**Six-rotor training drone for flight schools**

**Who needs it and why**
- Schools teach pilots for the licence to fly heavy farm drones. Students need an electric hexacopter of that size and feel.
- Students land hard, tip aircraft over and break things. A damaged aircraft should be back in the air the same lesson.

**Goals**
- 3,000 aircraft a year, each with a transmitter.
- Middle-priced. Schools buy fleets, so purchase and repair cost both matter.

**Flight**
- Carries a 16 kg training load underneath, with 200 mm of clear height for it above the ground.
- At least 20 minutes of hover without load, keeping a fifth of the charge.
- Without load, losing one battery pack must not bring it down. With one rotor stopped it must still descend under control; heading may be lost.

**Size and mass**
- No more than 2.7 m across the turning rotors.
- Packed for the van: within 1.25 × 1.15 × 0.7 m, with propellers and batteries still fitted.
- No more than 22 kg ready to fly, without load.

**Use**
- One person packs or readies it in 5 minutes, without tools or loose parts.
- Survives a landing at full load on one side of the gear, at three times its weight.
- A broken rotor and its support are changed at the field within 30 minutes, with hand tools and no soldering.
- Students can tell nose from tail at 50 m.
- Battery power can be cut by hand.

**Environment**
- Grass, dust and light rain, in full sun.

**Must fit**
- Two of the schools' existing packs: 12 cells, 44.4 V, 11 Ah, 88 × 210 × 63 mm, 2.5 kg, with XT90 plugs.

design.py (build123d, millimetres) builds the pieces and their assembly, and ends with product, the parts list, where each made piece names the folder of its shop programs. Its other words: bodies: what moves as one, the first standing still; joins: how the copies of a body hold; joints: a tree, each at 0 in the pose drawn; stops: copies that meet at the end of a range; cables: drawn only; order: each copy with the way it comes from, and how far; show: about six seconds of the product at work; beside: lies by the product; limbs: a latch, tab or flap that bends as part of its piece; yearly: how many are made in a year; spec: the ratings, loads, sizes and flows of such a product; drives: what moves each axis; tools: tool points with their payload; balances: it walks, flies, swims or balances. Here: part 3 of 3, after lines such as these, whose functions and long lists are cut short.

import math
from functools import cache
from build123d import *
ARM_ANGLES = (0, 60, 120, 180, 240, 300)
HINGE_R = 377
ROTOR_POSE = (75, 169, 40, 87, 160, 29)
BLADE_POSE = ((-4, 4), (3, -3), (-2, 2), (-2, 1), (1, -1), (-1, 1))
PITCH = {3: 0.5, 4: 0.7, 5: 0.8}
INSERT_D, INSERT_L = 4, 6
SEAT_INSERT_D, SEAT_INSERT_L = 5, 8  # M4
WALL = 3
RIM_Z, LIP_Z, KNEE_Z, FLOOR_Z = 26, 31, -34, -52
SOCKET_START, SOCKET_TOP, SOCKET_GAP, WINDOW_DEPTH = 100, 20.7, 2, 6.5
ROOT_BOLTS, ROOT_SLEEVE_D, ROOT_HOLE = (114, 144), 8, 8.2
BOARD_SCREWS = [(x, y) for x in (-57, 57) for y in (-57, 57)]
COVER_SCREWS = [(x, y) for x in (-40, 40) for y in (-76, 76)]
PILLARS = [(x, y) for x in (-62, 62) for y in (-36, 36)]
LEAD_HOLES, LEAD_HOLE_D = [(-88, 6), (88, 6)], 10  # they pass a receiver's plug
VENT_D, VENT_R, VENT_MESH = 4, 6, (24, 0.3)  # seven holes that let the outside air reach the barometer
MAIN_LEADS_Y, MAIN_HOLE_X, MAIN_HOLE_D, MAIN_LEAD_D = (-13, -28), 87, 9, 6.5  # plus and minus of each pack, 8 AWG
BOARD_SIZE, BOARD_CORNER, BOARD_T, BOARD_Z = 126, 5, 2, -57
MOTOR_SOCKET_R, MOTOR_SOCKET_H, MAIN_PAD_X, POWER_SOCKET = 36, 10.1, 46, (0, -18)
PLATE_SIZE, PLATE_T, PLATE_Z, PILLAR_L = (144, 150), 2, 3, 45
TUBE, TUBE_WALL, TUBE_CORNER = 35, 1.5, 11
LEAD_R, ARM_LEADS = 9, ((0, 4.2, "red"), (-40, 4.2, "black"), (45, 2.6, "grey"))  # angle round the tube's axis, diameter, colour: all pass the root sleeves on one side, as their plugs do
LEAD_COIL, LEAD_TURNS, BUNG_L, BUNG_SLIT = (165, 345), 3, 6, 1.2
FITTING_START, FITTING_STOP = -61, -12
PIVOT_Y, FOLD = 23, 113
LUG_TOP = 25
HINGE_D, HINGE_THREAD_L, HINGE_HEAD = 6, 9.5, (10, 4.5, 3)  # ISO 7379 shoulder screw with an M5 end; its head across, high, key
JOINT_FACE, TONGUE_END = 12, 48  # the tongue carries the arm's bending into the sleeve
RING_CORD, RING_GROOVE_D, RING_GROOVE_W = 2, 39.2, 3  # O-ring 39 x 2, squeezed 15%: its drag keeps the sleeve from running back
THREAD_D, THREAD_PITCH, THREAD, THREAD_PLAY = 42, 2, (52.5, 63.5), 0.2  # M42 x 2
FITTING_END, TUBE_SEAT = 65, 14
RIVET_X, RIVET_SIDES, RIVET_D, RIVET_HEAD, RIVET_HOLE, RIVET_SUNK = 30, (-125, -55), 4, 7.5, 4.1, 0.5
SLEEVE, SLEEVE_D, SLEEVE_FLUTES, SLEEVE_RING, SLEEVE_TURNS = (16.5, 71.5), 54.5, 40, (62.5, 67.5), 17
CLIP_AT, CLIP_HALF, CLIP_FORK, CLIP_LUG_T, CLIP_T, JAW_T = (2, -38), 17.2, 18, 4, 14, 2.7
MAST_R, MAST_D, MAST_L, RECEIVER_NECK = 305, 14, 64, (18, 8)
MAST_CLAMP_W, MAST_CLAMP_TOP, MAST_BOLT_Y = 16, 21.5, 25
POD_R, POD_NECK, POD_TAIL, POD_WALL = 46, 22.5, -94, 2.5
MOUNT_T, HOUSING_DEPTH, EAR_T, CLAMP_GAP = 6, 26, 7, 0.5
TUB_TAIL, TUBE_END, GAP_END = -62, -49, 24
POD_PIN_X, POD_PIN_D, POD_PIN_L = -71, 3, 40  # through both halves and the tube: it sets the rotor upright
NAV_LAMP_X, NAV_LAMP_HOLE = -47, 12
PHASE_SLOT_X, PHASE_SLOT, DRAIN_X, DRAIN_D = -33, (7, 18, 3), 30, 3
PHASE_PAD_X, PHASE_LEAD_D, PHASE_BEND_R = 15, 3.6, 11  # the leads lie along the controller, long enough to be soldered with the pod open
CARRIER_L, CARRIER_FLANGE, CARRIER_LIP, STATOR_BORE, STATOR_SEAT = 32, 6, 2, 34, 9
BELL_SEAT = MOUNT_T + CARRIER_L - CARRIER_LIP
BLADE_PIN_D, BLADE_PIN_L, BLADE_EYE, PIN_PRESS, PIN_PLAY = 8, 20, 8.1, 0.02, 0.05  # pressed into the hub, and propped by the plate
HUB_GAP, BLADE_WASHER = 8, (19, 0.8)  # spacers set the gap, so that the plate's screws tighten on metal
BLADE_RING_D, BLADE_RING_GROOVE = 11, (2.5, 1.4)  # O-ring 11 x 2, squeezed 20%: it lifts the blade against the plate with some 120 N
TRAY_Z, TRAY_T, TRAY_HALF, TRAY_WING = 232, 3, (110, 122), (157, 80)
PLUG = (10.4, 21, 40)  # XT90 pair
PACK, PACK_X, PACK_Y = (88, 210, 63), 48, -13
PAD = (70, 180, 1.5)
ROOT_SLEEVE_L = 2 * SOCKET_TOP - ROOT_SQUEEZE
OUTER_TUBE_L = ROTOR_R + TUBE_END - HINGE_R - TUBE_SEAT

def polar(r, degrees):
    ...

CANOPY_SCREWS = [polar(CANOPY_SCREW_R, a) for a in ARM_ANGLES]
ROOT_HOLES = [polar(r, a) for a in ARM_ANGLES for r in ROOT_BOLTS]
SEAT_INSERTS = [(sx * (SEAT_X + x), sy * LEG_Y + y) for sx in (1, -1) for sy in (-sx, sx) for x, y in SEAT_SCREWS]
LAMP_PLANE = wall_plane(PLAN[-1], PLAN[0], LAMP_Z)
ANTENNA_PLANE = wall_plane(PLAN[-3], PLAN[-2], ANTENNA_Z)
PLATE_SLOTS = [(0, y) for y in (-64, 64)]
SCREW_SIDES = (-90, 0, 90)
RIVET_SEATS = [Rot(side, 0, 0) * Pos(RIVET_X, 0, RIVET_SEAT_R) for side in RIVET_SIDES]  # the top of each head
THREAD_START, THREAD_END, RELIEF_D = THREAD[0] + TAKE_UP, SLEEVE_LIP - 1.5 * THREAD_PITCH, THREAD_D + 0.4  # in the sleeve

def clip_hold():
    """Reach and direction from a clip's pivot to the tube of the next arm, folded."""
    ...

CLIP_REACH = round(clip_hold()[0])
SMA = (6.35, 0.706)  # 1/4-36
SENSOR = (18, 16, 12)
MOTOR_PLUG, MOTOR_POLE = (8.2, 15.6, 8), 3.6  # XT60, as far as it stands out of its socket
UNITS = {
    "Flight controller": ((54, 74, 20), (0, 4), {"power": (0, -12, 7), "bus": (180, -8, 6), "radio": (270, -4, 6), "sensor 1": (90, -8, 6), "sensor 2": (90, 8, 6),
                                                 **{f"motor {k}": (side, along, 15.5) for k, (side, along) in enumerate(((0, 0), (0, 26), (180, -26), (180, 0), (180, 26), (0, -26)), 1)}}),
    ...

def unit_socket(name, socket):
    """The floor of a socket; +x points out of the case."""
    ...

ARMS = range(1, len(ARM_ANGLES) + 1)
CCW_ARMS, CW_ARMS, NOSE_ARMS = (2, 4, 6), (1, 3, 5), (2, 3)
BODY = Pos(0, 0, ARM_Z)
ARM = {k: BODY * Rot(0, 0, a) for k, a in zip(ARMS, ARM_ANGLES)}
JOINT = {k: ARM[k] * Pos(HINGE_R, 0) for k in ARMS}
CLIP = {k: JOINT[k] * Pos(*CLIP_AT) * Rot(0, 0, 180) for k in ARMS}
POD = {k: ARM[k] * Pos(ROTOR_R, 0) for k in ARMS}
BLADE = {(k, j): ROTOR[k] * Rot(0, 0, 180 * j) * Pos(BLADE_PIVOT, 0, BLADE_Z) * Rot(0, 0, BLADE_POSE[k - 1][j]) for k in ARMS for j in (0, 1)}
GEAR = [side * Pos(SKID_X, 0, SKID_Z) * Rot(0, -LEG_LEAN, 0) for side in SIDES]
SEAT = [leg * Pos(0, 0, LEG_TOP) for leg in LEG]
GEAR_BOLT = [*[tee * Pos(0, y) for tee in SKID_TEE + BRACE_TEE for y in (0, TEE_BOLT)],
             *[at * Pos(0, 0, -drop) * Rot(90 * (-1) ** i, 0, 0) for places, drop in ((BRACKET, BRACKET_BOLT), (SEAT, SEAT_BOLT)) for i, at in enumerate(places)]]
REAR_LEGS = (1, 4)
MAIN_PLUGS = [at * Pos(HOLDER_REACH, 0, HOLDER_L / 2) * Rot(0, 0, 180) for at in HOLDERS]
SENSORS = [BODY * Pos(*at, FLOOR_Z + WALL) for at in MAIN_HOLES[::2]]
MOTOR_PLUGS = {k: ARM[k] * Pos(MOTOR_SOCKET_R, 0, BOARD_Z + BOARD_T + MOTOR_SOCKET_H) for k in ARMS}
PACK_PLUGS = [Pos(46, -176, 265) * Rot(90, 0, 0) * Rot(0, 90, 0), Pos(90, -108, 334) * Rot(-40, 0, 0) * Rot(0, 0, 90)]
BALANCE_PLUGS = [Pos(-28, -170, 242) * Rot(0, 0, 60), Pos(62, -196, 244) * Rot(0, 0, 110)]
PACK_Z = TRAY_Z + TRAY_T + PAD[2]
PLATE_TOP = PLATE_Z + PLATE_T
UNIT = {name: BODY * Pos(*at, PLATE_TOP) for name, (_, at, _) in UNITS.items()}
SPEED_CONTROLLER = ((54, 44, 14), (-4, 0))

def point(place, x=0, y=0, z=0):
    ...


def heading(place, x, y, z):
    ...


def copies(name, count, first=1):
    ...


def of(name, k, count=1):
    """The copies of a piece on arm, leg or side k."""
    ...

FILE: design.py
def blades(k):
    return of("Blade CCW", CCW_ARMS.index(k) + 1, 2) if k in CCW_ARMS else of("Blade CW", CW_ARMS.index(k) + 1, 2)


def markers(k):
    return of("Arm marker", NOSE_ARMS.index(k) + 1) if k in NOSE_ARMS else []


def made(name, material, finish, **more):
    return {name: {"folder": name.lower().replace(" ", "_"), "material": material, "finish": finish, **more}}


def bought(name, what, finish, **more):
    return {name: {"bought": what, "finish": finish, **more}}


def thread(male, d, a, b, pitch=None):
    return {"male": male, "d": d, "pitch": pitch or PITCH[d], "from": list(a), "to": list(b)}


def put(names, way=(0, 0, 1), travel=60, place=Pos(), **more):
    return {"put": [names] if isinstance(names, str) else names, "from": heading(place, *way), "travel": travel, **more}


def group(name, first, *steps):
    return {"group": name, "steps": [{"put": [first]}, *steps]}


def lead(d, colour, *stops):
    """A cable through stops (body, place, point, direction); without a direction it runs on from the stop before to the next."""
    at = [Vector(point(place, *p)) for _, place, p, *_ in stops]
    ways = [heading(s[1], *s[3]) if len(s) > 3 else [round(v, 5) for v in ((at[i] - at[i - 1]).normalized() + (at[i + 1] - at[i]).normalized()).normalized()] for i, s in enumerate(stops)]
    return {"d": d, "finish": f"{colour} plastic", "through": [[s[0], list(p), w] for s, p, w in zip(stops, at, ways)]}


NYLON, ALLOY, BLACK, ANODISED, STEEL = "PA6-GF30", "aluminium 6061-T6", "black plastic", "#1e1e20 anodised aluminium", "stainless steel"
MOTOR = "frameless outrunner motor 8120, 36 slots 40 poles, 100 rpm/V, 50 V 80 A peak"
pieces = {
    **made("Body", NYLON, BLACK), **made("Canopy", "ASA", "#1c58d6 plastic"), **made("Canopy seal", "foam", "black rubber"),
    **made("Cover seal", "foam", "black rubber"), **made("Tube bung", "rubber EPDM", "black rubber"), **made("Shaft spacer", ALLOY, "aluminium"),
    **made("Board cover", NYLON, BLACK), **made("Lamp lens", "PC", "clear"), **made("Distribution board", "FR4", "green"),
    **made("Controller plate", "phenolic laminate", BLACK), **made("Socket collar", "rubber EPDM", "black rubber"),
    **made("Socket cap", NYLON, BLACK), **made("Tie ring", ALLOY, "aluminium"), **made("Nut plate", ALLOY, "aluminium"),
    **made("Inner tube", ALLOY, ANODISED), **made("Inner fitting", NYLON, BLACK), **made("Arm clip", NYLON, BLACK),
    **made("Outer fitting", NYLON, BLACK, threads=[thread(True, THREAD_D, (THREAD[0], 0, 0), (THREAD[1], 0, 0), THREAD_PITCH)]),
    **made("Lock sleeve", NYLON, BLACK, threads=[thread(False, THREAD_D, (0, 0, THREAD_START), (0, 0, THREAD_END), THREAD_PITCH)]),
    **made("Pod mount", "aluminium A380", "black paint"), **made("Controller housing", "aluminium A380", "black paint"), **made("Guard", NYLON, BLACK),
    **made("Stator carrier", ALLOY, ANODISED), **made("Bearing spacer", ALLOY, "aluminium"), **made("Motor shaft", "stainless steel 303", STEEL),
    **made("Bell", ALLOY, ANODISED), **made("Hub", ALLOY, ANODISED), **made("Hub plate", ALLOY, ANODISED),
    **made("Blade CCW", NYLON, "#3a3c40 plastic"), **made("Blade CW", NYLON, "#3a3c40 plastic"),
    **made("Mast clamp", NYLON, BLACK), **made("Mast", ALLOY, ANODISED),
    **made("Leg seat", NYLON, BLACK), **made("Tee", NYLON, BLACK), **made("Tray bracket", NYLON, BLACK), **made("Plug holder", "TPU", "black rubber"),
    **made("Leg", ALLOY, ANODISED), **made("Brace", ALLOY, ANODISED), **made("Skid", ALLOY, ANODISED), **made("Tray", ALLOY, ANODISED),
    **made("Tail cushion", "rubber EPDM", "dark grey rubber", folder="cushion"), **made("Nose cushion", "rubber EPDM", "#e03a34 rubber", folder="cushion"),
    **bought("Outer tube", f"roll-wrapped carbon tube 35 x 32 x {OUTER_TUBE_L}, cut by its maker and drilled at both ends in one jig", "#2b2c2e plastic", material="carbon fibre", grams=92),
    **bought("Arm marker", "adhesive-lined heat-shrink sleeve 40", "#e03a34 plastic", material="polyolefin", grams=14, flexible=True),
    **bought("Skid marker", "adhesive-lined heat-shrink sleeve 25", "#e03a34 plastic", material="polyolefin", grams=4, flexible=True),
    **bought("Stator", MOTOR, "copper", grams=370), **bought("Magnet ring", MOTOR, "black paint", grams=150),
    **bought("Speed controller", "potted field-oriented speed controller, 12S 50 V 80 A", BLACK, grams=75),
    **bought("Navigation lamp", "LED navigation lamp 5 V 1 W", "#22c878 plastic", grams=4),
    **bought("Status lamp", "LED status module 5 V 0.5 W", BLACK, grams=8),
    **bought("Flight controller", "flight controller with gyroscopes, accelerometers and barometer, 5 V 3 W", "grey paint", grams=90),
    **bought("Power module", "power module 50 V to 5 V 3 A, fused, with voltage sensing", BLACK, grams=35),
    **bought("Bus hub", "CAN bus hub 5 V", BLACK, grams=12), **bought("Radio receiver", "2.4 GHz radio receiver 5 V", BLACK, grams=15),
    **bought("Satellite receiver", "satellite receiver with compass, 5 V 0.5 W", "#2c2d30 plastic", grams=42),
    **bought("Antenna", "2.4 GHz whip antenna on SMA bulkhead", BLACK, grams=12, threads=[thread(True, SMA[0], (0, 0, 0), (0, 0, -WALL - 6), SMA[1])]),
    **bought("Antenna nut", "SMA bulkhead nut 1/4-36", "brass", grams=0.4, threads=[thread(False, SMA[0], (0, 0, 0), (0, 0, 2), SMA[1])]),
    **bought("Pack", "lithium-polymer battery 12S 44.4 V 11 Ah 25 C with balance lead", "#1d2468 plastic", grams=2500),
    **bought("Strap", "hook-and-loop battery strap 20 mm", "black fabric", material="fabric", grams=9),
    **bought("Main plug", "XT90-S anti-spark plug and socket, 90 A", "#f0c430 plastic", grams=16),
    **bought("Pack plug", "XT90 plug and socket, 90 A", "#f0c430 plastic", grams=15),
    **bought("Motor plug", "XT60 plug, 60 A", "#f0c430 plastic", grams=4),
    **bought("Balance plug", "Micro-Fit 14-way plug", "white plastic", grams=2),
    **bought("Current sensor", "Hall current sensor 200 A with a window for the lead, 5 V", BLACK, grams=9),
    **bought("Vent mesh", f"self-adhesive water-repellent vent mesh, {VENT_MESH[0]} across", "black fabric", material="fabric", grams=0.1),
    **bought("Transmitter", "two-stick 2.4 GHz transmitter", "#303134 plastic", grams=900),
    **bought("Pillar", f"hexagon spacer M3 x {PILLAR_L}, male and female", "aluminium", material="aluminium", grams=3,
             threads=[thread(True, 3, (0, 0, 0), (0, 0, -5.5)), thread(False, 3, (0, 0, PILLAR_L), (0, 0, PILLAR_L - 8))]),
    **bought("Main grommet", "rubber grommet 9 x 6.5", "black rubber", material="rubber", grams=0.4),
    **bought("Lead grommet", f"split rubber grommet {LEAD_HOLE_D} x 3.2", "black rubber", material="rubber", grams=0.4),
    **bought("Clip washer", "rubber washer 3.2 x 9 x 1, EPDM", "black rubber", material="rubber", grams=0.1),
    **bought("Pack pad", f"self-adhesive anti-slip pad {PAD[0]} x {PAD[1]} x {PAD[2]}, silicone", "black rubber", material="silicone", grams=20),
    **bought("Phase grommet", "oval rubber grommet 18 x 7", "black rubber", material="rubber", grams=0.5),
    **bought("Sealing washer", "nylon sealing washer 3.1 x 6 x 0.5", BLACK, material="PA6", grams=0.02),
    **bought("Root sleeve", f"aluminium spacer 5.3 x {ROOT_SLEEVE_D} x {ROOT_SLEEVE_L:g}", "aluminium", material="aluminium", grams=3.1),
    **bought("Hub spacer", f"aluminium spacer 4.3 x 8 x {HUB_GAP}", ANODISED, material="aluminium", grams=0.9),
    **bought("Blade washer", f"acetal washer {BLADE_EYE} x {BLADE_WASHER[0]} x {BLADE_WASHER[1]}", BLACK, material="acetal (POM)", grams=0.3),
    **bought("Tube rivet", f"countersunk blind rivet {RIVET_D} x 10, aluminium", "aluminium", material="aluminium", grams=0.4, set=True),
    **bought("Pod pin", f"spring pin ISO 8752 {POD_PIN_D} x {POD_PIN_L}", "blackened steel", material="spring steel", grams=1.4),
    **bought("Hinge bolt", f"shoulder screw ISO 7379 {HINGE_D} x {2 * LUG_TOP}, M5, class 12.9, zinc flake", "zinc steel", material="alloy steel 42CrMo4", grams=15,
             threads=[thread(True, 5, (0, 0, -2 * LUG_TOP), (0, 0, -2 * LUG_TOP - HINGE_THREAD_L))]),
    **bought("Sleeve ring", f"ORING 39x{RING_CORD}", "black rubber"), **bought("Blade ring", f"ORING {BLADE_RING_D}x{RING_CORD}", "black rubber"),
    **bought("End washer", "large washer DIN 9021 M5", STEEL, material="stainless steel 304", grams=1.5),
    # Screws in tapped metal are set with medium threadlocker, which is not listed as a join
    **{name: {"bought": size, "finish": STEEL} for size, names in {
        "ISO7380 M3x8": ["Canopy screw", "Fitting screw"], "ISO7380 M3x10": ["Neck screw"], "ISO7380 M4x12": ["Seat screw"], "ISO7380 M4x20": ["Hub plate screw"],
        "ISO2338 8x20": ["Blade pin"], "ISO10642 M3x10": ["Mast screw"],
        "ISO4762 M3x8": ["Board screw", "Cover screw", "Plate screw"], "ISO4762 M3x10": ["Hub screw"], "ISO4762 M3x12": ["Clamp screw"],
        "ISO4762 M3x16": ["Mast clamp screw"], "ISO4762 M3x30": ["Gear bolt"], "ISO4762 M3x35": ["Guard screw"], "ISO4762 M3x50": ["Clip bolt"],
        "ISO4762 M4x8": ["Carrier screw"], "ISO4762 M4x16": ["Tray bolt"], "ISO4762 M5x10": ["End screw"], "ISO4762 M5x55": ["Root bolt"],
        "ISO10511 M3": ["Clip nut", "Mast clamp nut", "Gear nut"], "ISO10511 M4": ["Tray nut"], "ISO7040 M5": ["Hinge nut"],
        "ISO7089 M4": ["Tray washer"], "ISO7089 M5": ["Hinge washer"], "BEARING 6001": ["Bearing outer ring", "Bearing inner ring"]}.items() for name in names},
    "Insert": {"bought": f"INSERT M3x{INSERT_L}"}, "Seat insert": {"bought": f"INSERT M4x{SEAT_INSERT_L}"},
}

INSERT_COUNT = len(CANOPY_SCREWS + PILLARS + COVER_SCREWS + BOARD_SCREWS)
TOP_INSERTS = len(CANOPY_SCREWS + PILLARS)
AVIONICS = [f"{name}-1" for name in UNITS]
bodies, joints, drives, stops, limbs = {"frame": ["Body-1"]}, [], [], [], []
joins = [
    *[[f"Insert-{i}", f"Socket cap-{i}" if i in ARMS else "Body-1", "press"] for i in range(1, INSERT_COUNT + 1)],  # knurled, and melted in with a hot tip
    *[[name, "Body-1", "press"] for name in copies("Seat insert", len(SEAT_INSERTS))],
    *[[name, "Body-1", "glue"] for name in copies("Nut plate", len(ROOT_HOLES)) + copies("Current sensor", 2)], ["Vent mesh-1", "Board cover-1", "glue"],
    *[[name, "Controller plate-1", "glue"] for name in AVIONICS],  # double-sided foam tape
    ["Canopy seal-1", "Body-1", "glue"], ["Cover seal-1", "Body-1", "glue"],  # self-adhesive
    ["Lamp lens-1", "Body-1", "glue"], ["Status lamp-1", "Body-1", "glue"],
    *[[name, "Body-1", "snap"] for name in copies("Main grommet", 4) + copies("Lead grommet", 2)],
    *[[f"{name}-{i}", f"Skid-{i}", how] for i in (1, 2) for name, how in (("Tail cushion", "press"), ("Nose cushion", "press"), ("Skid marker", "glue"))],
    *[[name, f"Pack-{i}", "tie"] for i in (1, 2) for name in of("Strap", i, 2)],  # hook and loop, through two slots of the tray
    *[[name, "Tray-1", "glue"] for name in copies("Pack pad", 2)],
    *[[f"Plug holder-{i}", name, "press"] for i, leg in enumerate(REAR_LEGS, 1) for name in (f"Leg-{leg}", f"Main plug-{i}")],
]

# A rotor is parked with its hub across the arm and both blades laid back along the tube.
PARKED = {k: {f"rotor {k}": (90 - ROTOR_POSE[k - 1] + ARM_ANGLES[k - 1]) % 360, f"blade {k}a": 90 - BLADE_POSE[k - 1][0], f"blade {k}b": -90 - BLADE_POSE[k - 1][1]} for k in ARMS}
UNLOCKED = 360 * SLEEVE_TURNS
CLIP_OUT, CLIP_SWING = 180 + clip_hold()[1], (-12.7, 187.3)  # from the inner tube's side to the lock sleeve
JAW_ROOT = (CLIP_REACH - 6, TUBE / 2)
JAW_SPREAD, JAW_GRIP = 6.3, 1  # degrees while the tube snaps in, and when it is held; the jaws bend along their length
BLADE_SWING = (-110.3, 114.4)  # of a CCW blade, until it meets the hub's spacer
for k in ARMS:
    after, hand = k % len(ARMS) + 1, 1 if k in CCW_ARMS else -1
    bodies[f"arm {k}"] = [*[f"{name}-{k}" for name in ("Outer fitting", "Outer tube", "Sleeve ring", "Pod mount", "Pod pin", "Phase grommet", "Controller housing", "Guard", "Speed controller", "Navigation lamp", "Stator carrier", "Bearing spacer", "Stator")],
                          *of("Tube rivet", k, 2), *of("Clamp screw", k, 4), *of("Guard screw", k, 2), *of("Carrier screw", k, 4), *of("Bearing outer ring", k, 2), *markers(k)]
    bodies[f"sleeve {k}"], bodies[f"clip {k}"] = of("Lock sleeve", k), [f"Arm clip-{k}", *of("Clip washer", k, 2)]
    bodies[f"rotor {k}"] = [*[f"{name}-{k}" for name in ("Bell", "Magnet ring", "Motor shaft", "Shaft spacer", "End washer", "End screw", "Hub", "Hub plate")],
                            *of("Bearing inner ring", k, 2), *of("Hub screw", k, 4),
                            *[copy for name in ("Blade pin", "Blade ring", "Hub spacer", "Hub plate screw") for copy in of(name, k, 2)]]
    joints += [
        {"name": f"fold {k}", "type": "hinge", "on": "frame", "moves": f"arm {k}", "at": point(JOINT[k], 0, PIVOT_Y), "axis": [0, 0, 1], "range": [0, FOLD],
         "holds_by": [f"Lock sleeve-{k}", f"Inner fitting-{k}"],  # when straight; folded, the next arm's clip holds it
         "after": {**PARKED[k], **PARKED[after], f"sleeve {k}": UNLOCKED, f"sleeve {after}": UNLOCKED, f"fold {after}": 90}},
        {"name": f"sleeve {k}", "type": "screw", "on": f"arm {k}", "moves": f"sleeve {k}", "at": point(JOINT[k], THREAD[0]), "axis": heading(JOINT[k], 1, 0, 0),
         "pitch": THREAD_PITCH, "range": [0, 360 * (FITTING_END + 1 - SLEEVE[0]) / THREAD_PITCH], "holds_by": [f"Sleeve ring-{k}", f"Lock sleeve-{k}"],
         "comes_out": True},  # after four turns it is off its thread and slides
        {"name": f"clip {k}", "type": "hinge", "on": "frame", "moves": f"clip {k}", "at": point(JOINT[k], *CLIP_AT), "axis": [0, 0, 1], "range": list(CLIP_SWING),
         "holds_by": [of("Clip washer", k, 2)[0], f"Inner fitting-{k}"]},
        {"name": f"rotor {k}", "type": "hinge", "on": f"arm {k}", "moves": f"rotor {k}", "at": point(POD[k], 0, 0, BELL_SEAT), "axis": [0, 0, 1]},
    ]
    for j, blade in enumerate(blades(k)):
        name, lag = f"blade {k}{'ab'[j]}", BLADE_POSE[k - 1][j]
        washers = of("Blade washer", k, 4)[2 * j:2 * j + 2]
        bodies[name] = [blade, *washers]
        joints.append({"name": name, "type": "hinge", "on": f"rotor {k}", "moves": name, "at": point(BLADE[k, j]), "axis": [0, 0, 1],
                       "range": sorted(hand * end - lag for end in BLADE_SWING), "holds_by": [of("Blade ring", k, 2)[j], washers[0]]})
    for jaw, s in (("upper", 1), ("lower", -1)):
        limbs.append({"name": f"{jaw} jaw {k}", "of": f"Arm clip-{k}", "box": [[JAW_ROOT[0], -CLIP_T, min(6 * s, 24 * s)], [CLIP_REACH + 23, CLIP_T, max(6 * s, 24 * s)]],
                      "at": point(CLIP[k], JAW_ROOT[0], 0, s * JAW_ROOT[1]), "axis": heading(CLIP[k], 0, -s, 0), "range": [0, JAW_SPREAD]})
    # 100 rpm/V gives 0.095 N m per ampere: 25 A lasting, 63 A at full thrust, 4000 rpm under load.
    drives.append({"joint": f"rotor {k}", "by": [f"Stator-{k}", f"Magnet ring-{k}"], "rated": 2.4, "peak": 6, "speed": 24000})
    stops.append({"joint": f"fold {k}", "at": FOLD, "between": [f"Outer fitting-{k}", f"Inner fitting-{k}"]})
    # The speed controller is potted in its housing
    joins += [[f"{a}-{k}", f"{b}-{k}", how] for a, b, how in (
        ("Socket collar", "Inner tube", "press"), ("Tube bung", "Inner tube", "press"), ("Phase grommet", "Pod mount", "snap"), ("Outer tube", "Outer fitting", "glue"),
        ("Pod pin", "Controller housing", "press"), ("Pod pin", "Pod mount", "press"), ("Speed controller", "Controller housing", "glue"),
        ("Navigation lamp", "Controller housing", "glue"), ("Stator", "Stator carrier", "glue"), ("Magnet ring", "Bell", "glue"), ("Motor shaft", "Bell", "press"))]
    joins += [[name, f"Outer tube-{k}", "glue"] for name in markers(k)]
    joins += [[name, f"{b}-{k}", how] for a, b, how in (("Bearing outer ring", "Stator carrier", "press"), ("Blade pin", "Hub", "press"), ("Tube rivet", "Outer tube", "stake")) for name in of(a, k, 2)]

ABOVE, BELOW, OUT, IN = (0, 0, 1), (0, 0, -1), (1, 0, 0), (-1, 0, 0)


def bolted(*numbers):
    """Steps for cross bolts of the landing gear and their nuts."""
    return [step for i in numbers for step in (put(f"Gear bolt-{i}", place=GEAR_BOLT[i - 1], travel=35), put(f"Gear nut-{i}", BELOW, 10, GEAR_BOLT[i - 1]))]


order = [
    {"put": ["Body-1"]}, put(copies("Insert", len(PILLARS), len(ARMS) + 1)), put(copies("Insert", INSERT_COUNT - TOP_INSERTS, TOP_INSERTS + 1) + copies("Seat insert", 16), BELOW),
    put(copies("Nut plate", 12), BELOW, 45), put(copies("Lead grommet", 2) + copies("Main grommet", 4), BELOW, 20), put(copies("Current sensor", 2), travel=90),
    put("Status lamp-1", BELOW, 10, Location(LAMP_PLANE)), put("Lamp lens-1", place=Location(LAMP_PLANE), travel=15),
    *[put(f"Inner tube-{k}", OUT, 70, ARM[k]) for k in ARMS], put(copies("Socket cap", 6)), put(copies("Insert", len(ARMS))),
    put(copies("Root sleeve", 12)), put("Tie ring-1"), put(copies("Root bolt", 12)),
    put("Distribution board-1", BELOW), put(copies("Board screw", 4), BELOW), put("Cover seal-1", BELOW), group("cover", "Board cover-1", put("Vent mesh-1", travel=25)), put("@cover", BELOW),
    put(copies("Sealing washer", 4, len(CANOPY_SCREWS) + 1), BELOW), put(copies("Cover screw", 4), BELOW),
    *[step for i in range(1, len(SEAT) + 1) for step in (put(f"Leg seat-{i}", BELOW), put(of("Seat screw", i, 4), BELOW, 14))],
]
for i, gear in enumerate(GEAR, 1):
    a, b = 2 * i - 1, 2 * i
    order += [
        group(f"brace {i}", f"Brace-{i}", put(f"Tee-{4 + a}", (0, -1, 0), 40, gear), put(f"Tee-{4 + b}", (0, 1, 0), 40, gear), *bolted(8 + 2 * a, 8 + 2 * b)),
        group(f"gear {i}", f"Skid-{i}", put(f"Tee-{a}", (0, -1, 0), 230, gear), put(f"Tee-{b}", (0, 1, 0), 230, gear), *bolted(2 * a - 1, 2 * b - 1),
              put(of("Leg", i, 2), place=gear), *bolted(2 * a, 2 * b), put(f"@brace {i}", travel=280, place=gear), *bolted(7 + 2 * a, 7 + 2 * b),
              put(of("Tray bracket", i, 2), travel=240, place=gear), *bolted(16 + a, 16 + b), put(f"Plug holder-{i}", travel=90, place=gear),
              put(f"Skid marker-{i}", (0, 1, 0), 180), put(f"Nose cushion-{i}", (0, 1, 0), 70), put(f"Tail cushion-{i}", (0, -1, 0), 70)),
        put(f"@gear {i}", BELOW, 50, gear), *bolted(20 + a, 20 + b),
    ]
order += [put("Tray-1", (0, -1, 0), 260), put(copies("Tray washer", 4), BELOW, 15), put(copies("Tray bolt", 4), BELOW, 20), put(copies("Tray nut", 4), travel=10), put(copies("Pack pad", 2), travel=20)]
# Each outer arm is finished on the bench, with its leads and their plugs, and is changed as a whole. The plugs pass the hinge and the inner tube; the bung follows them.
for k in ARMS:
    lower, upper = zip(of("Bearing outer ring", k, 2), of("Bearing inner ring", k, 2))
    order += [
        put(f"Socket collar-{k}", OUT, 210, ARM[k]), put(f"Inner fitting-{k}", OUT, 55, ARM[k]),
        *[put(of("Fitting screw", k, 6)[2 * i:2 * i + 2], travel=8, place=JOINT[k] * Rot(side, 0, 0)) for i, side in enumerate(SCREW_SIDES)],
        group(f"clip {k}", f"Arm clip-{k}", *[put(name, way, 5) for name, way in zip(of("Clip washer", k, 2), (ABOVE, BELOW))]),
        put(f"@clip {k}", (0, -1, 0), 30, ARM[k]), put(f"Clip bolt-{k}"), put(f"Clip nut-{k}", BELOW, 10),
        group(f"tube {k}", f"Outer fitting-{k}", put(f"Sleeve ring-{k}", OUT, 20, ARM[k]), put(f"Outer tube-{k}", OUT, 55, ARM[k]),
              *[put(name, travel=12, place=JOINT[k] * at) for name, at in zip(of("Tube rivet", k, 2), RIVET_SEATS)],
              put(f"Lock sleeve-{k}", OUT, 390, ARM[k]), *[put(name, OUT, 280, ARM[k]) for name in markers(k)]),
        group(f"bell {k}", f"Bell-{k}", put(f"Motor shaft-{k}"), put(f"Magnet ring-{k}", BELOW)),
        group(f"motor {k}", f"Stator carrier-{k}", put(list(upper), BELOW), put([f"Bearing spacer-{k}", f"Shaft spacer-{k}"], BELOW), put(list(lower), BELOW), put(f"Stator-{k}"),
              put(f"Pod mount-{k}", BELOW), put(f"Phase grommet-{k}", BELOW), put(of("Carrier screw", k, 4), BELOW), put(f"@bell {k}"), put(f"End washer-{k}", BELOW), put(f"End screw-{k}", BELOW)),
        group(f"outer arm {k}", f"Controller housing-{k}", put(f"Navigation lamp-{k}", BELOW), put(f"Speed controller-{k}"), put(f"Pod pin-{k}"), put(f"@tube {k}"), put(f"@motor {k}"),
              put(of("Clamp screw", k, 4)), put(f"Guard-{k}", BELOW, 90), put(of("Guard screw", k, 2), BELOW)),
        put(f"@outer arm {k}", OUT, 60, ARM[k]), put(f"Hinge bolt-{k}", travel=70),
        put(f"Hinge washer-{k}", BELOW, 15), put(f"Hinge nut-{k}", BELOW, 15), put(f"Tube bung-{k}", IN, 15, ARM[k]), put(f"Motor plug-{k}", travel=90),
    ]
order += [
    put("Antenna-1", place=Location(ANTENNA_PLANE), travel=15), put("Antenna nut-1", BELOW, 8, Location(ANTENNA_PLANE)),
    put(copies("Pillar", 4), travel=90), put("Controller plate-1"), put(copies("Plate screw", 4)), put(AVIONICS),
    *[step for i in (1, 2) for step in (
        group(f"mast {i}", f"Mast clamp-{2 * i - 1}", put(f"Mast-{i}"), put(of("Mast screw", i, 2), BELOW)),
        put(f"@mast {i}"), put(of("Mast clamp screw", i, 2), travel=20), put(f"Mast clamp-{2 * i}", BELOW), put(of("Mast clamp nut", i, 2), BELOW, 10),
        put(f"Satellite receiver-{i}"), put(f"Neck screw-{i}", (0, 1, 0), 15))],
    put("Canopy seal-1"), put("Canopy-1"), put(copies("Sealing washer", 6)), put(copies("Canopy screw", 6)),
    *[step for k in ARMS for step in (group(f"hub {k}", f"Hub-{k}", put(of("Blade pin", k, 2), travel=25)), put(f"@hub {k}"), put(of("Hub screw", k, 4)))],
    put(copies("Blade ring", 12)), put(copies("Blade washer", 24)[::2]), put(copies("Blade CCW", 6) + copies("Blade CW", 6)),
    put(copies("Blade washer", 24)[1::2]), put(copies("Hub spacer", 12)), put(copies("Hub plate", 6)), put(copies("Hub plate screw", 12)),
    put(copies("Pack", 2), (0, -1, 0), 240), {"put": copies("Strap", 4), "in_place": "threaded"},
    *[put(f"Main plug-{i}", BELOW, 30, at) for i, at in enumerate(MAIN_PLUGS, 1)], put(copies("Pack plug", 2), (0, -1, 0), 80), put(copies("Balance plug", 2), (0, -1, 0), 80), put("Transmitter-1"),
]

# Rails
#   44.4 V (50.4 V full): two 12S packs side by side, 275 A allowed from each. Each has a way of its own: pack plug -> anti-spark main plug, its isolator
#       -> 8 AWG through a Hall sensor -> distribution board. No fuse lies in these ways, and either pack alone keeps the aircraft up.
#       Hover takes 45 A, or 105 A with the whole payload: 53 A in each way, whose plugs bear 90 A lasting and 180 A for seconds. The flight controller
#       reads both sensors, and holds each way to 180 A for 5 s and to 75 A beyond, which the board bears; six drives at full thrust would ask 189 A.
#       The packs have no protection of their own: they are charged alike, and the flight controller reads their voltage and lands at 3.5 V a cell.
#   5 V 3 A: the power module, fed from the board through a 2 A fuse -> flight controller -> current sensors, bus hub, radio receiver, satellite receivers, status lamp.
# Loads
#   Each motor: three 14 AWG phase leads from its 80 A controller, which takes two 12 AWG wires from an XT60 socket on the board (25 A lasting, 63 A for
#       seconds) and a signal lead from the flight controller. It senses the rotor from the phases: no encoder, no brake. It also feeds the navigation lamp.
#   Satellite receivers and status lamp: CAN leads to the hub. Radio receiver: serial lead to the flight controller, coaxial lead to the antenna.
#   Stop: disarm from the transmitter, or pull the main plugs.
F, WORLD = "frame", Pos()
ESC_END, ESC_TOP = SPEED_CONTROLLER[1][0] - SPEED_CONTROLLER[0][0] / 2, POD_WALL - HOUSING_DEPTH + SPEED_CONTROLLER[0][2]


def plugged(name, socket, way=IN):
    """The stop at which a lead enters a unit's socket, or leaves it."""
    return F, UNIT[name] * unit_socket(name, socket), (0, 0, 0), way


cables = []
for k in ARMS:
    arm, at, pod = f"arm {k}", ARM[k], POD[k]

    def along_arm(start, end_y):
        """From the controller to the socket. The leads pass the pod pin on both sides, and lie in a loose coil, which gives up 60 mm; the fold takes 33."""
        (y, z), (x0, x1), quarters = polar(LEAD_R, start), LEAD_COIL, 4 * LEAD_TURNS
        step = (x1 - x0) / quarters
        coil = [(F, at, (x1 - i * step, *polar(LEAD_R, start - 90 * i)), (-step, *polar(LEAD_R * math.pi / 2, start - 90 * i - 90))) for i in range(1, quarters)]
        return [(arm, pod, (ESC_END, end_y, ESC_TOP - 4), IN), (arm, pod, (TUBE_END - 4, end_y, -8.5)), (arm, pod, (TUB_TAIL - 35, math.copysign(y, end_y), z), IN), (arm, at, (HINGE_R + TONGUE_END, y, z), IN),
                (F, at, (HINGE_R + FITTING_STOP - 4, y, z), IN), *coil, (F, at, (ROOT_BOLTS[1] + 8, y, z), IN), (F, at, (SOCKET_START - 2, y, z), IN)]

    for side, (start, d, colour) in zip((1, -1), ARM_LEADS):
        cables.append(lead(d, colour, *along_arm(start, 7 * side), (F, at, (58, 6 * side, -12), (-1, 0, -0.3)), (F, MOTOR_PLUGS[k], (0, MOTOR_POLE * side, MOTOR_PLUG[2]), BELOW)))
    start, d, colour = ARM_LEADS[2]
    socket, along = f"motor {k}", UNITS["Flight controller"][2][f"motor {k}"][1]
    hook = (F, UNIT["Flight controller"] * unit_socket("Flight controller", socket), (26, along / 2, 5))
    cables.append(lead(d, colour, *along_arm(start, 2.5), hook, plugged("Flight controller", socket)))
    for y, colour in ((-5, "blue"), (0, "yellow"), (5, "orange")):
        bend = pod * Pos(PHASE_SLOT_X + PHASE_BEND_R, y, ESC_TOP + PHASE_LEAD_D / 2 + PHASE_BEND_R)
        cables.append(lead(PHASE_LEAD_D, colour, (arm, pod, (PHASE_PAD_X, y, ESC_TOP + PHASE_LEAD_D / 2), IN), *[(arm, bend * Rot(0, angle, 0), (0, 0, -PHASE_BEND_R), IN) for angle in (0, 45, 90)],
                           (arm, pod, (PHASE_SLOT_X, y, MOUNT_T + STATOR_SEAT - 3), ABOVE)))
    for y, colour in ((-1.5, "red"), (1.5, "black")):
        cables.append(lead(1, colour, (arm, pod, (NAV_LAMP_X, y, 3 - HOUSING_DEPTH), ABOVE), (arm, pod, (NAV_LAMP_X + 5, y, 7.5 - HOUSING_DEPTH), OUT), (arm, pod, (ESC_END, y, 7.5 - HOUSING_DEPTH), OUT)))

LEFT_PLUG, RIGHT_PLUG = PACK_PLUGS
PACK_END, PACK_MID, POLE, PLUG_END = PACK_Y - PACK[1] / 2 + 2, PACK_Z + PACK[2] / 2, 5.5, PLUG[2] / 2  # in every XT90 pair plus lies at +POLE, minus at -POLE
REAR = (0, -1, 0)
BOW_R, BOW_Z = (MAIN_HOLE_X - MAIN_PAD_X) / 2, FLOOR_Z + WALL + SENSOR[2]
for i, (s, plug) in enumerate(zip((1, -1), MAIN_PLUGS)):
    for y, pole, colour in zip(MAIN_LEADS_Y, (POLE, -POLE), ("red", "black")):  # up from the board, over in a bow, and down through the floor
        bow = [(F, BODY * Pos(s * (MAIN_PAD_X + BOW_R), y, BOW_Z) * Rot(0, s * angle, 0), (0, 0, BOW_R), (s, 0, 0)) for angle in range(-90, 91, 45)]
        cables.append(lead(MAIN_LEAD_D, colour, (F, BODY, (s * MAIN_PAD_X, y, BOARD_Z + BOARD_T), ABOVE), *bow,
                           (F, BODY, (s * MAIN_HOLE_X, y, FLOOR_Z - 1.5), BELOW), (F, plug, (0, pole, PLUG_END), BELOW)))
    cables.append(lead(2.2, "grey", (F, SENSORS[i], (-s * SENSOR[0] / 2, 0, 6), (-s, 0, 0)), (F, BODY, (s * 64, 4, -40)), (F, BODY, (s * 46, 38, -34)), (F, BODY, (s * 22, 60, -26)),
                       (F, BODY, (s * 8, PLATE_SLOTS[1][1], PLATE_Z - 2), ABOVE), plugged("Flight controller", f"sensor {i + 1}")))
cables += [
    # The packs' own leads
    lead(5.5, "red", (F, WORLD, (-PACK_X - 22, PACK_END, PACK_MID + 6), REAR), (F, WORLD, (-32, -158, 270)), (F, LEFT_PLUG, (0, POLE, -PLUG_END), ABOVE)),
    lead(5.5, "black", (F, WORLD, (-PACK_X - 22, PACK_END, PACK_MID - 6), REAR), (F, WORLD, (-32, -162, 256)), (F, LEFT_PLUG, (0, -POLE, -PLUG_END), ABOVE)),
    lead(5.5, "red", (F, WORLD, (PACK_X - 24, PACK_END, PACK_MID + 6), REAR), (F, WORLD, (50, -160, 284), (1, 0, 0.3)), (F, RIGHT_PLUG, (0, POLE, -PLUG_END), ABOVE)),
    lead(5.5, "black", (F, WORLD, (PACK_X - 20, PACK_END, PACK_MID - 6), REAR), (F, WORLD, (60, -160, 274), (1, 0, 0.3)), (F, RIGHT_PLUG, (0, -POLE, -PLUG_END), ABOVE)),
    lead(3, "white", (F, WORLD, (-PACK_X - 10, PACK_END, PACK_MID), REAR), (F, BALANCE_PLUGS[0], (13, 0, 3), IN)),
    lead(3, "white", (F, WORLD, (PACK_X + 8, PACK_END, PACK_MID - 6), REAR), (F, BALANCE_PLUGS[1], (13, 0, 3), IN)),
    # From each pack plug to its main plug, plus to plus; the left pack's pair is sleeved in black
    *[lead(5.5, "black", (F, LEFT_PLUG, (0, pole, PLUG_END), ABOVE), (F, WORLD, (106 - pole, -150, 268 + pole)), (F, WORLD, (118 - pole, -100 + pole, 284)), (F, MAIN_PLUGS[0], (0, pole, -PLUG_END), ABOVE)) for pole in (-POLE, POLE)],
    *[lead(5.5, colour, (F, RIGHT_PLUG, (0, pole, PLUG_END), ABOVE), (F, WORLD, (62, -56, 368 - pole), (-1, 0.5, 0)), (F, WORLD, (-20, -30 + pole, 345)), (F, WORLD, (-116, -24 + pole, 305), (-1, -0.3, 0)),
           (F, MAIN_PLUGS[1], (0, pole, -PLUG_END), ABOVE)) for pole, colour in ((POLE, "red"), (-POLE, "black"))],
    # Avionics
    *[lead(1.8, colour, (F, BODY, (POWER_SOCKET[0] + x, POWER_SOCKET[1], BOARD_Z + BOARD_T + 11), ABOVE), (F, BODY, (x + 8, -64, PLATE_Z - 4), ABOVE), (F, BODY, (x + 8, -64, PLATE_TOP + 2), ABOVE), (F, BODY, (x + 30, -54, PLATE_TOP + 12)),
           (F, UNIT["Power module"] * unit_socket("Power module", "in"), (0, x, 0), IN)) for x, colour in ((2.5, "red"), (-2.5, "black"))],
    lead(3, "black", plugged("Power module", "out", OUT), plugged("Flight controller", "power")),
    lead(3, "black", plugged("Bus hub", "controller", OUT), plugged("Flight controller", "bus")),
    lead(2.6, "grey", plugged("Radio receiver", "controller", OUT), plugged("Flight controller", "radio")),
    lead(1.8, "black", (F, BODY * Location(ANTENNA_PLANE), (0, 0, -WALL - 6), BELOW), (F, BODY, (-102, -81, PLATE_TOP)), (F, BODY, (-78, -58, PLATE_TOP + 6)), plugged("Radio receiver", "antenna")),
    lead(2.6, "black", (F, BODY * Location(LAMP_PLANE), (0, 0, -WALL - 8), BELOW), (F, BODY, (-14, -92, PLATE_TOP + 10)), (F, BODY, (-44, -58, PLATE_TOP + 13)), plugged("Bus hub", "lamp")),
]

for s, hole, inside in ((-1, LEAD_HOLES[0], [(F, BODY, (-88, 20, -10)), plugged("Bus hub", "mast 2")]),
                        (1, LEAD_HOLES[1], [(F, BODY, (86, 20, -10)), (F, BODY, (78, 26, 18)), (F, BODY, (45, 44, 32)), (F, BODY, (-20, 52, 32)), (F, BODY, (-52, 48, 18)), plugged("Bus hub", "mast 1")])):
    cables.append(lead(3.2, "black", (F, BODY, (s * MAST_R, -15, MAST_CLAMP_TOP + MAST_L + RECEIVER_NECK[1]), BELOW), (F, BODY, (s * (MAST_R + 6), -17, 46)), (F, BODY, (s * (MAST_R - 16), -25, 14)),
                       (F, BODY, (s * (MAST_R - 50), -22, -24)), (F, BODY, (s * 190, -18, -50)), (F, BODY, (s * 112, hole[1], FLOOR_Z - 22), (-s, 0, 0)),
                       (F, BODY, (*hole, FLOOR_Z - 2), ABOVE), (F, BODY, (*hole, FLOOR_Z + 12), ABOVE), *inside))


def all_arms(name, value):
    return {f"{name} {k}": value for k in ARMS}


def jaws(spread):
    return {**all_arms("upper jaw", spread), **all_arms("lower jaw", spread)}


def spin(turns):
    return {f"rotor {k}": 360 * turns * (1 if k in CCW_ARMS else -1) for k in ARMS}


FOLDED_BLADES = {name: value for k in ARMS for name, value in PARKED[k].items() if name.startswith("blade")}
product = {
    "name": "Hexacopter trainer",
    "yearly": 3000,
    "pieces": pieces,
    "bodies": bodies,
    "joins": joins,
    "joints": joints,
    "stops": stops,
    "limbs": limbs,
    "drives": drives,
    "balances": True,
    "tools": [{"on": "Tray-1", "at": [0, 0, TRAY_Z], "payload_kg": 16}],  # hung under the tray, from the holes in its wings
    "cables": cables,
    "beside": ["Transmitter-1"],
    "order": order,
    "show": [
        {"move": spin(4), "seconds": 2.4, "steady": True},
        {"move": {f"rotor {k}": spin(4)[f"rotor {k}"] + PARKED[k][f"rotor {k}"] - 360 * (k in CW_ARMS) for k in ARMS}, "seconds": 0.6},
        {"move": {**FOLDED_BLADES, **all_arms("sleeve", UNLOCKED), **all_arms("clip", CLIP_OUT)}, "seconds": 1.2},
        {"move": all_arms("fold", FOLD - 8), "seconds": 1.4},
        {"move": {**all_arms("fold", FOLD - 5), **jaws(JAW_SPREAD)}, "seconds": 0.15},
        {"move": all_arms("fold", FOLD), "seconds": 0.15},
        {"move": jaws(JAW_GRIP), "seconds": 0.3},
    ],
    "spec": {
        "grams": 18900,
        "volts": 44.4, "watts": 2000,
        "loads": [{"on": "Pod mount-1", "newtons": 150, "way": [0, 0, 1], "at": point(POD[1], 0, 0, MOUNT_T)}],  # full thrust of one rotor
    },
}
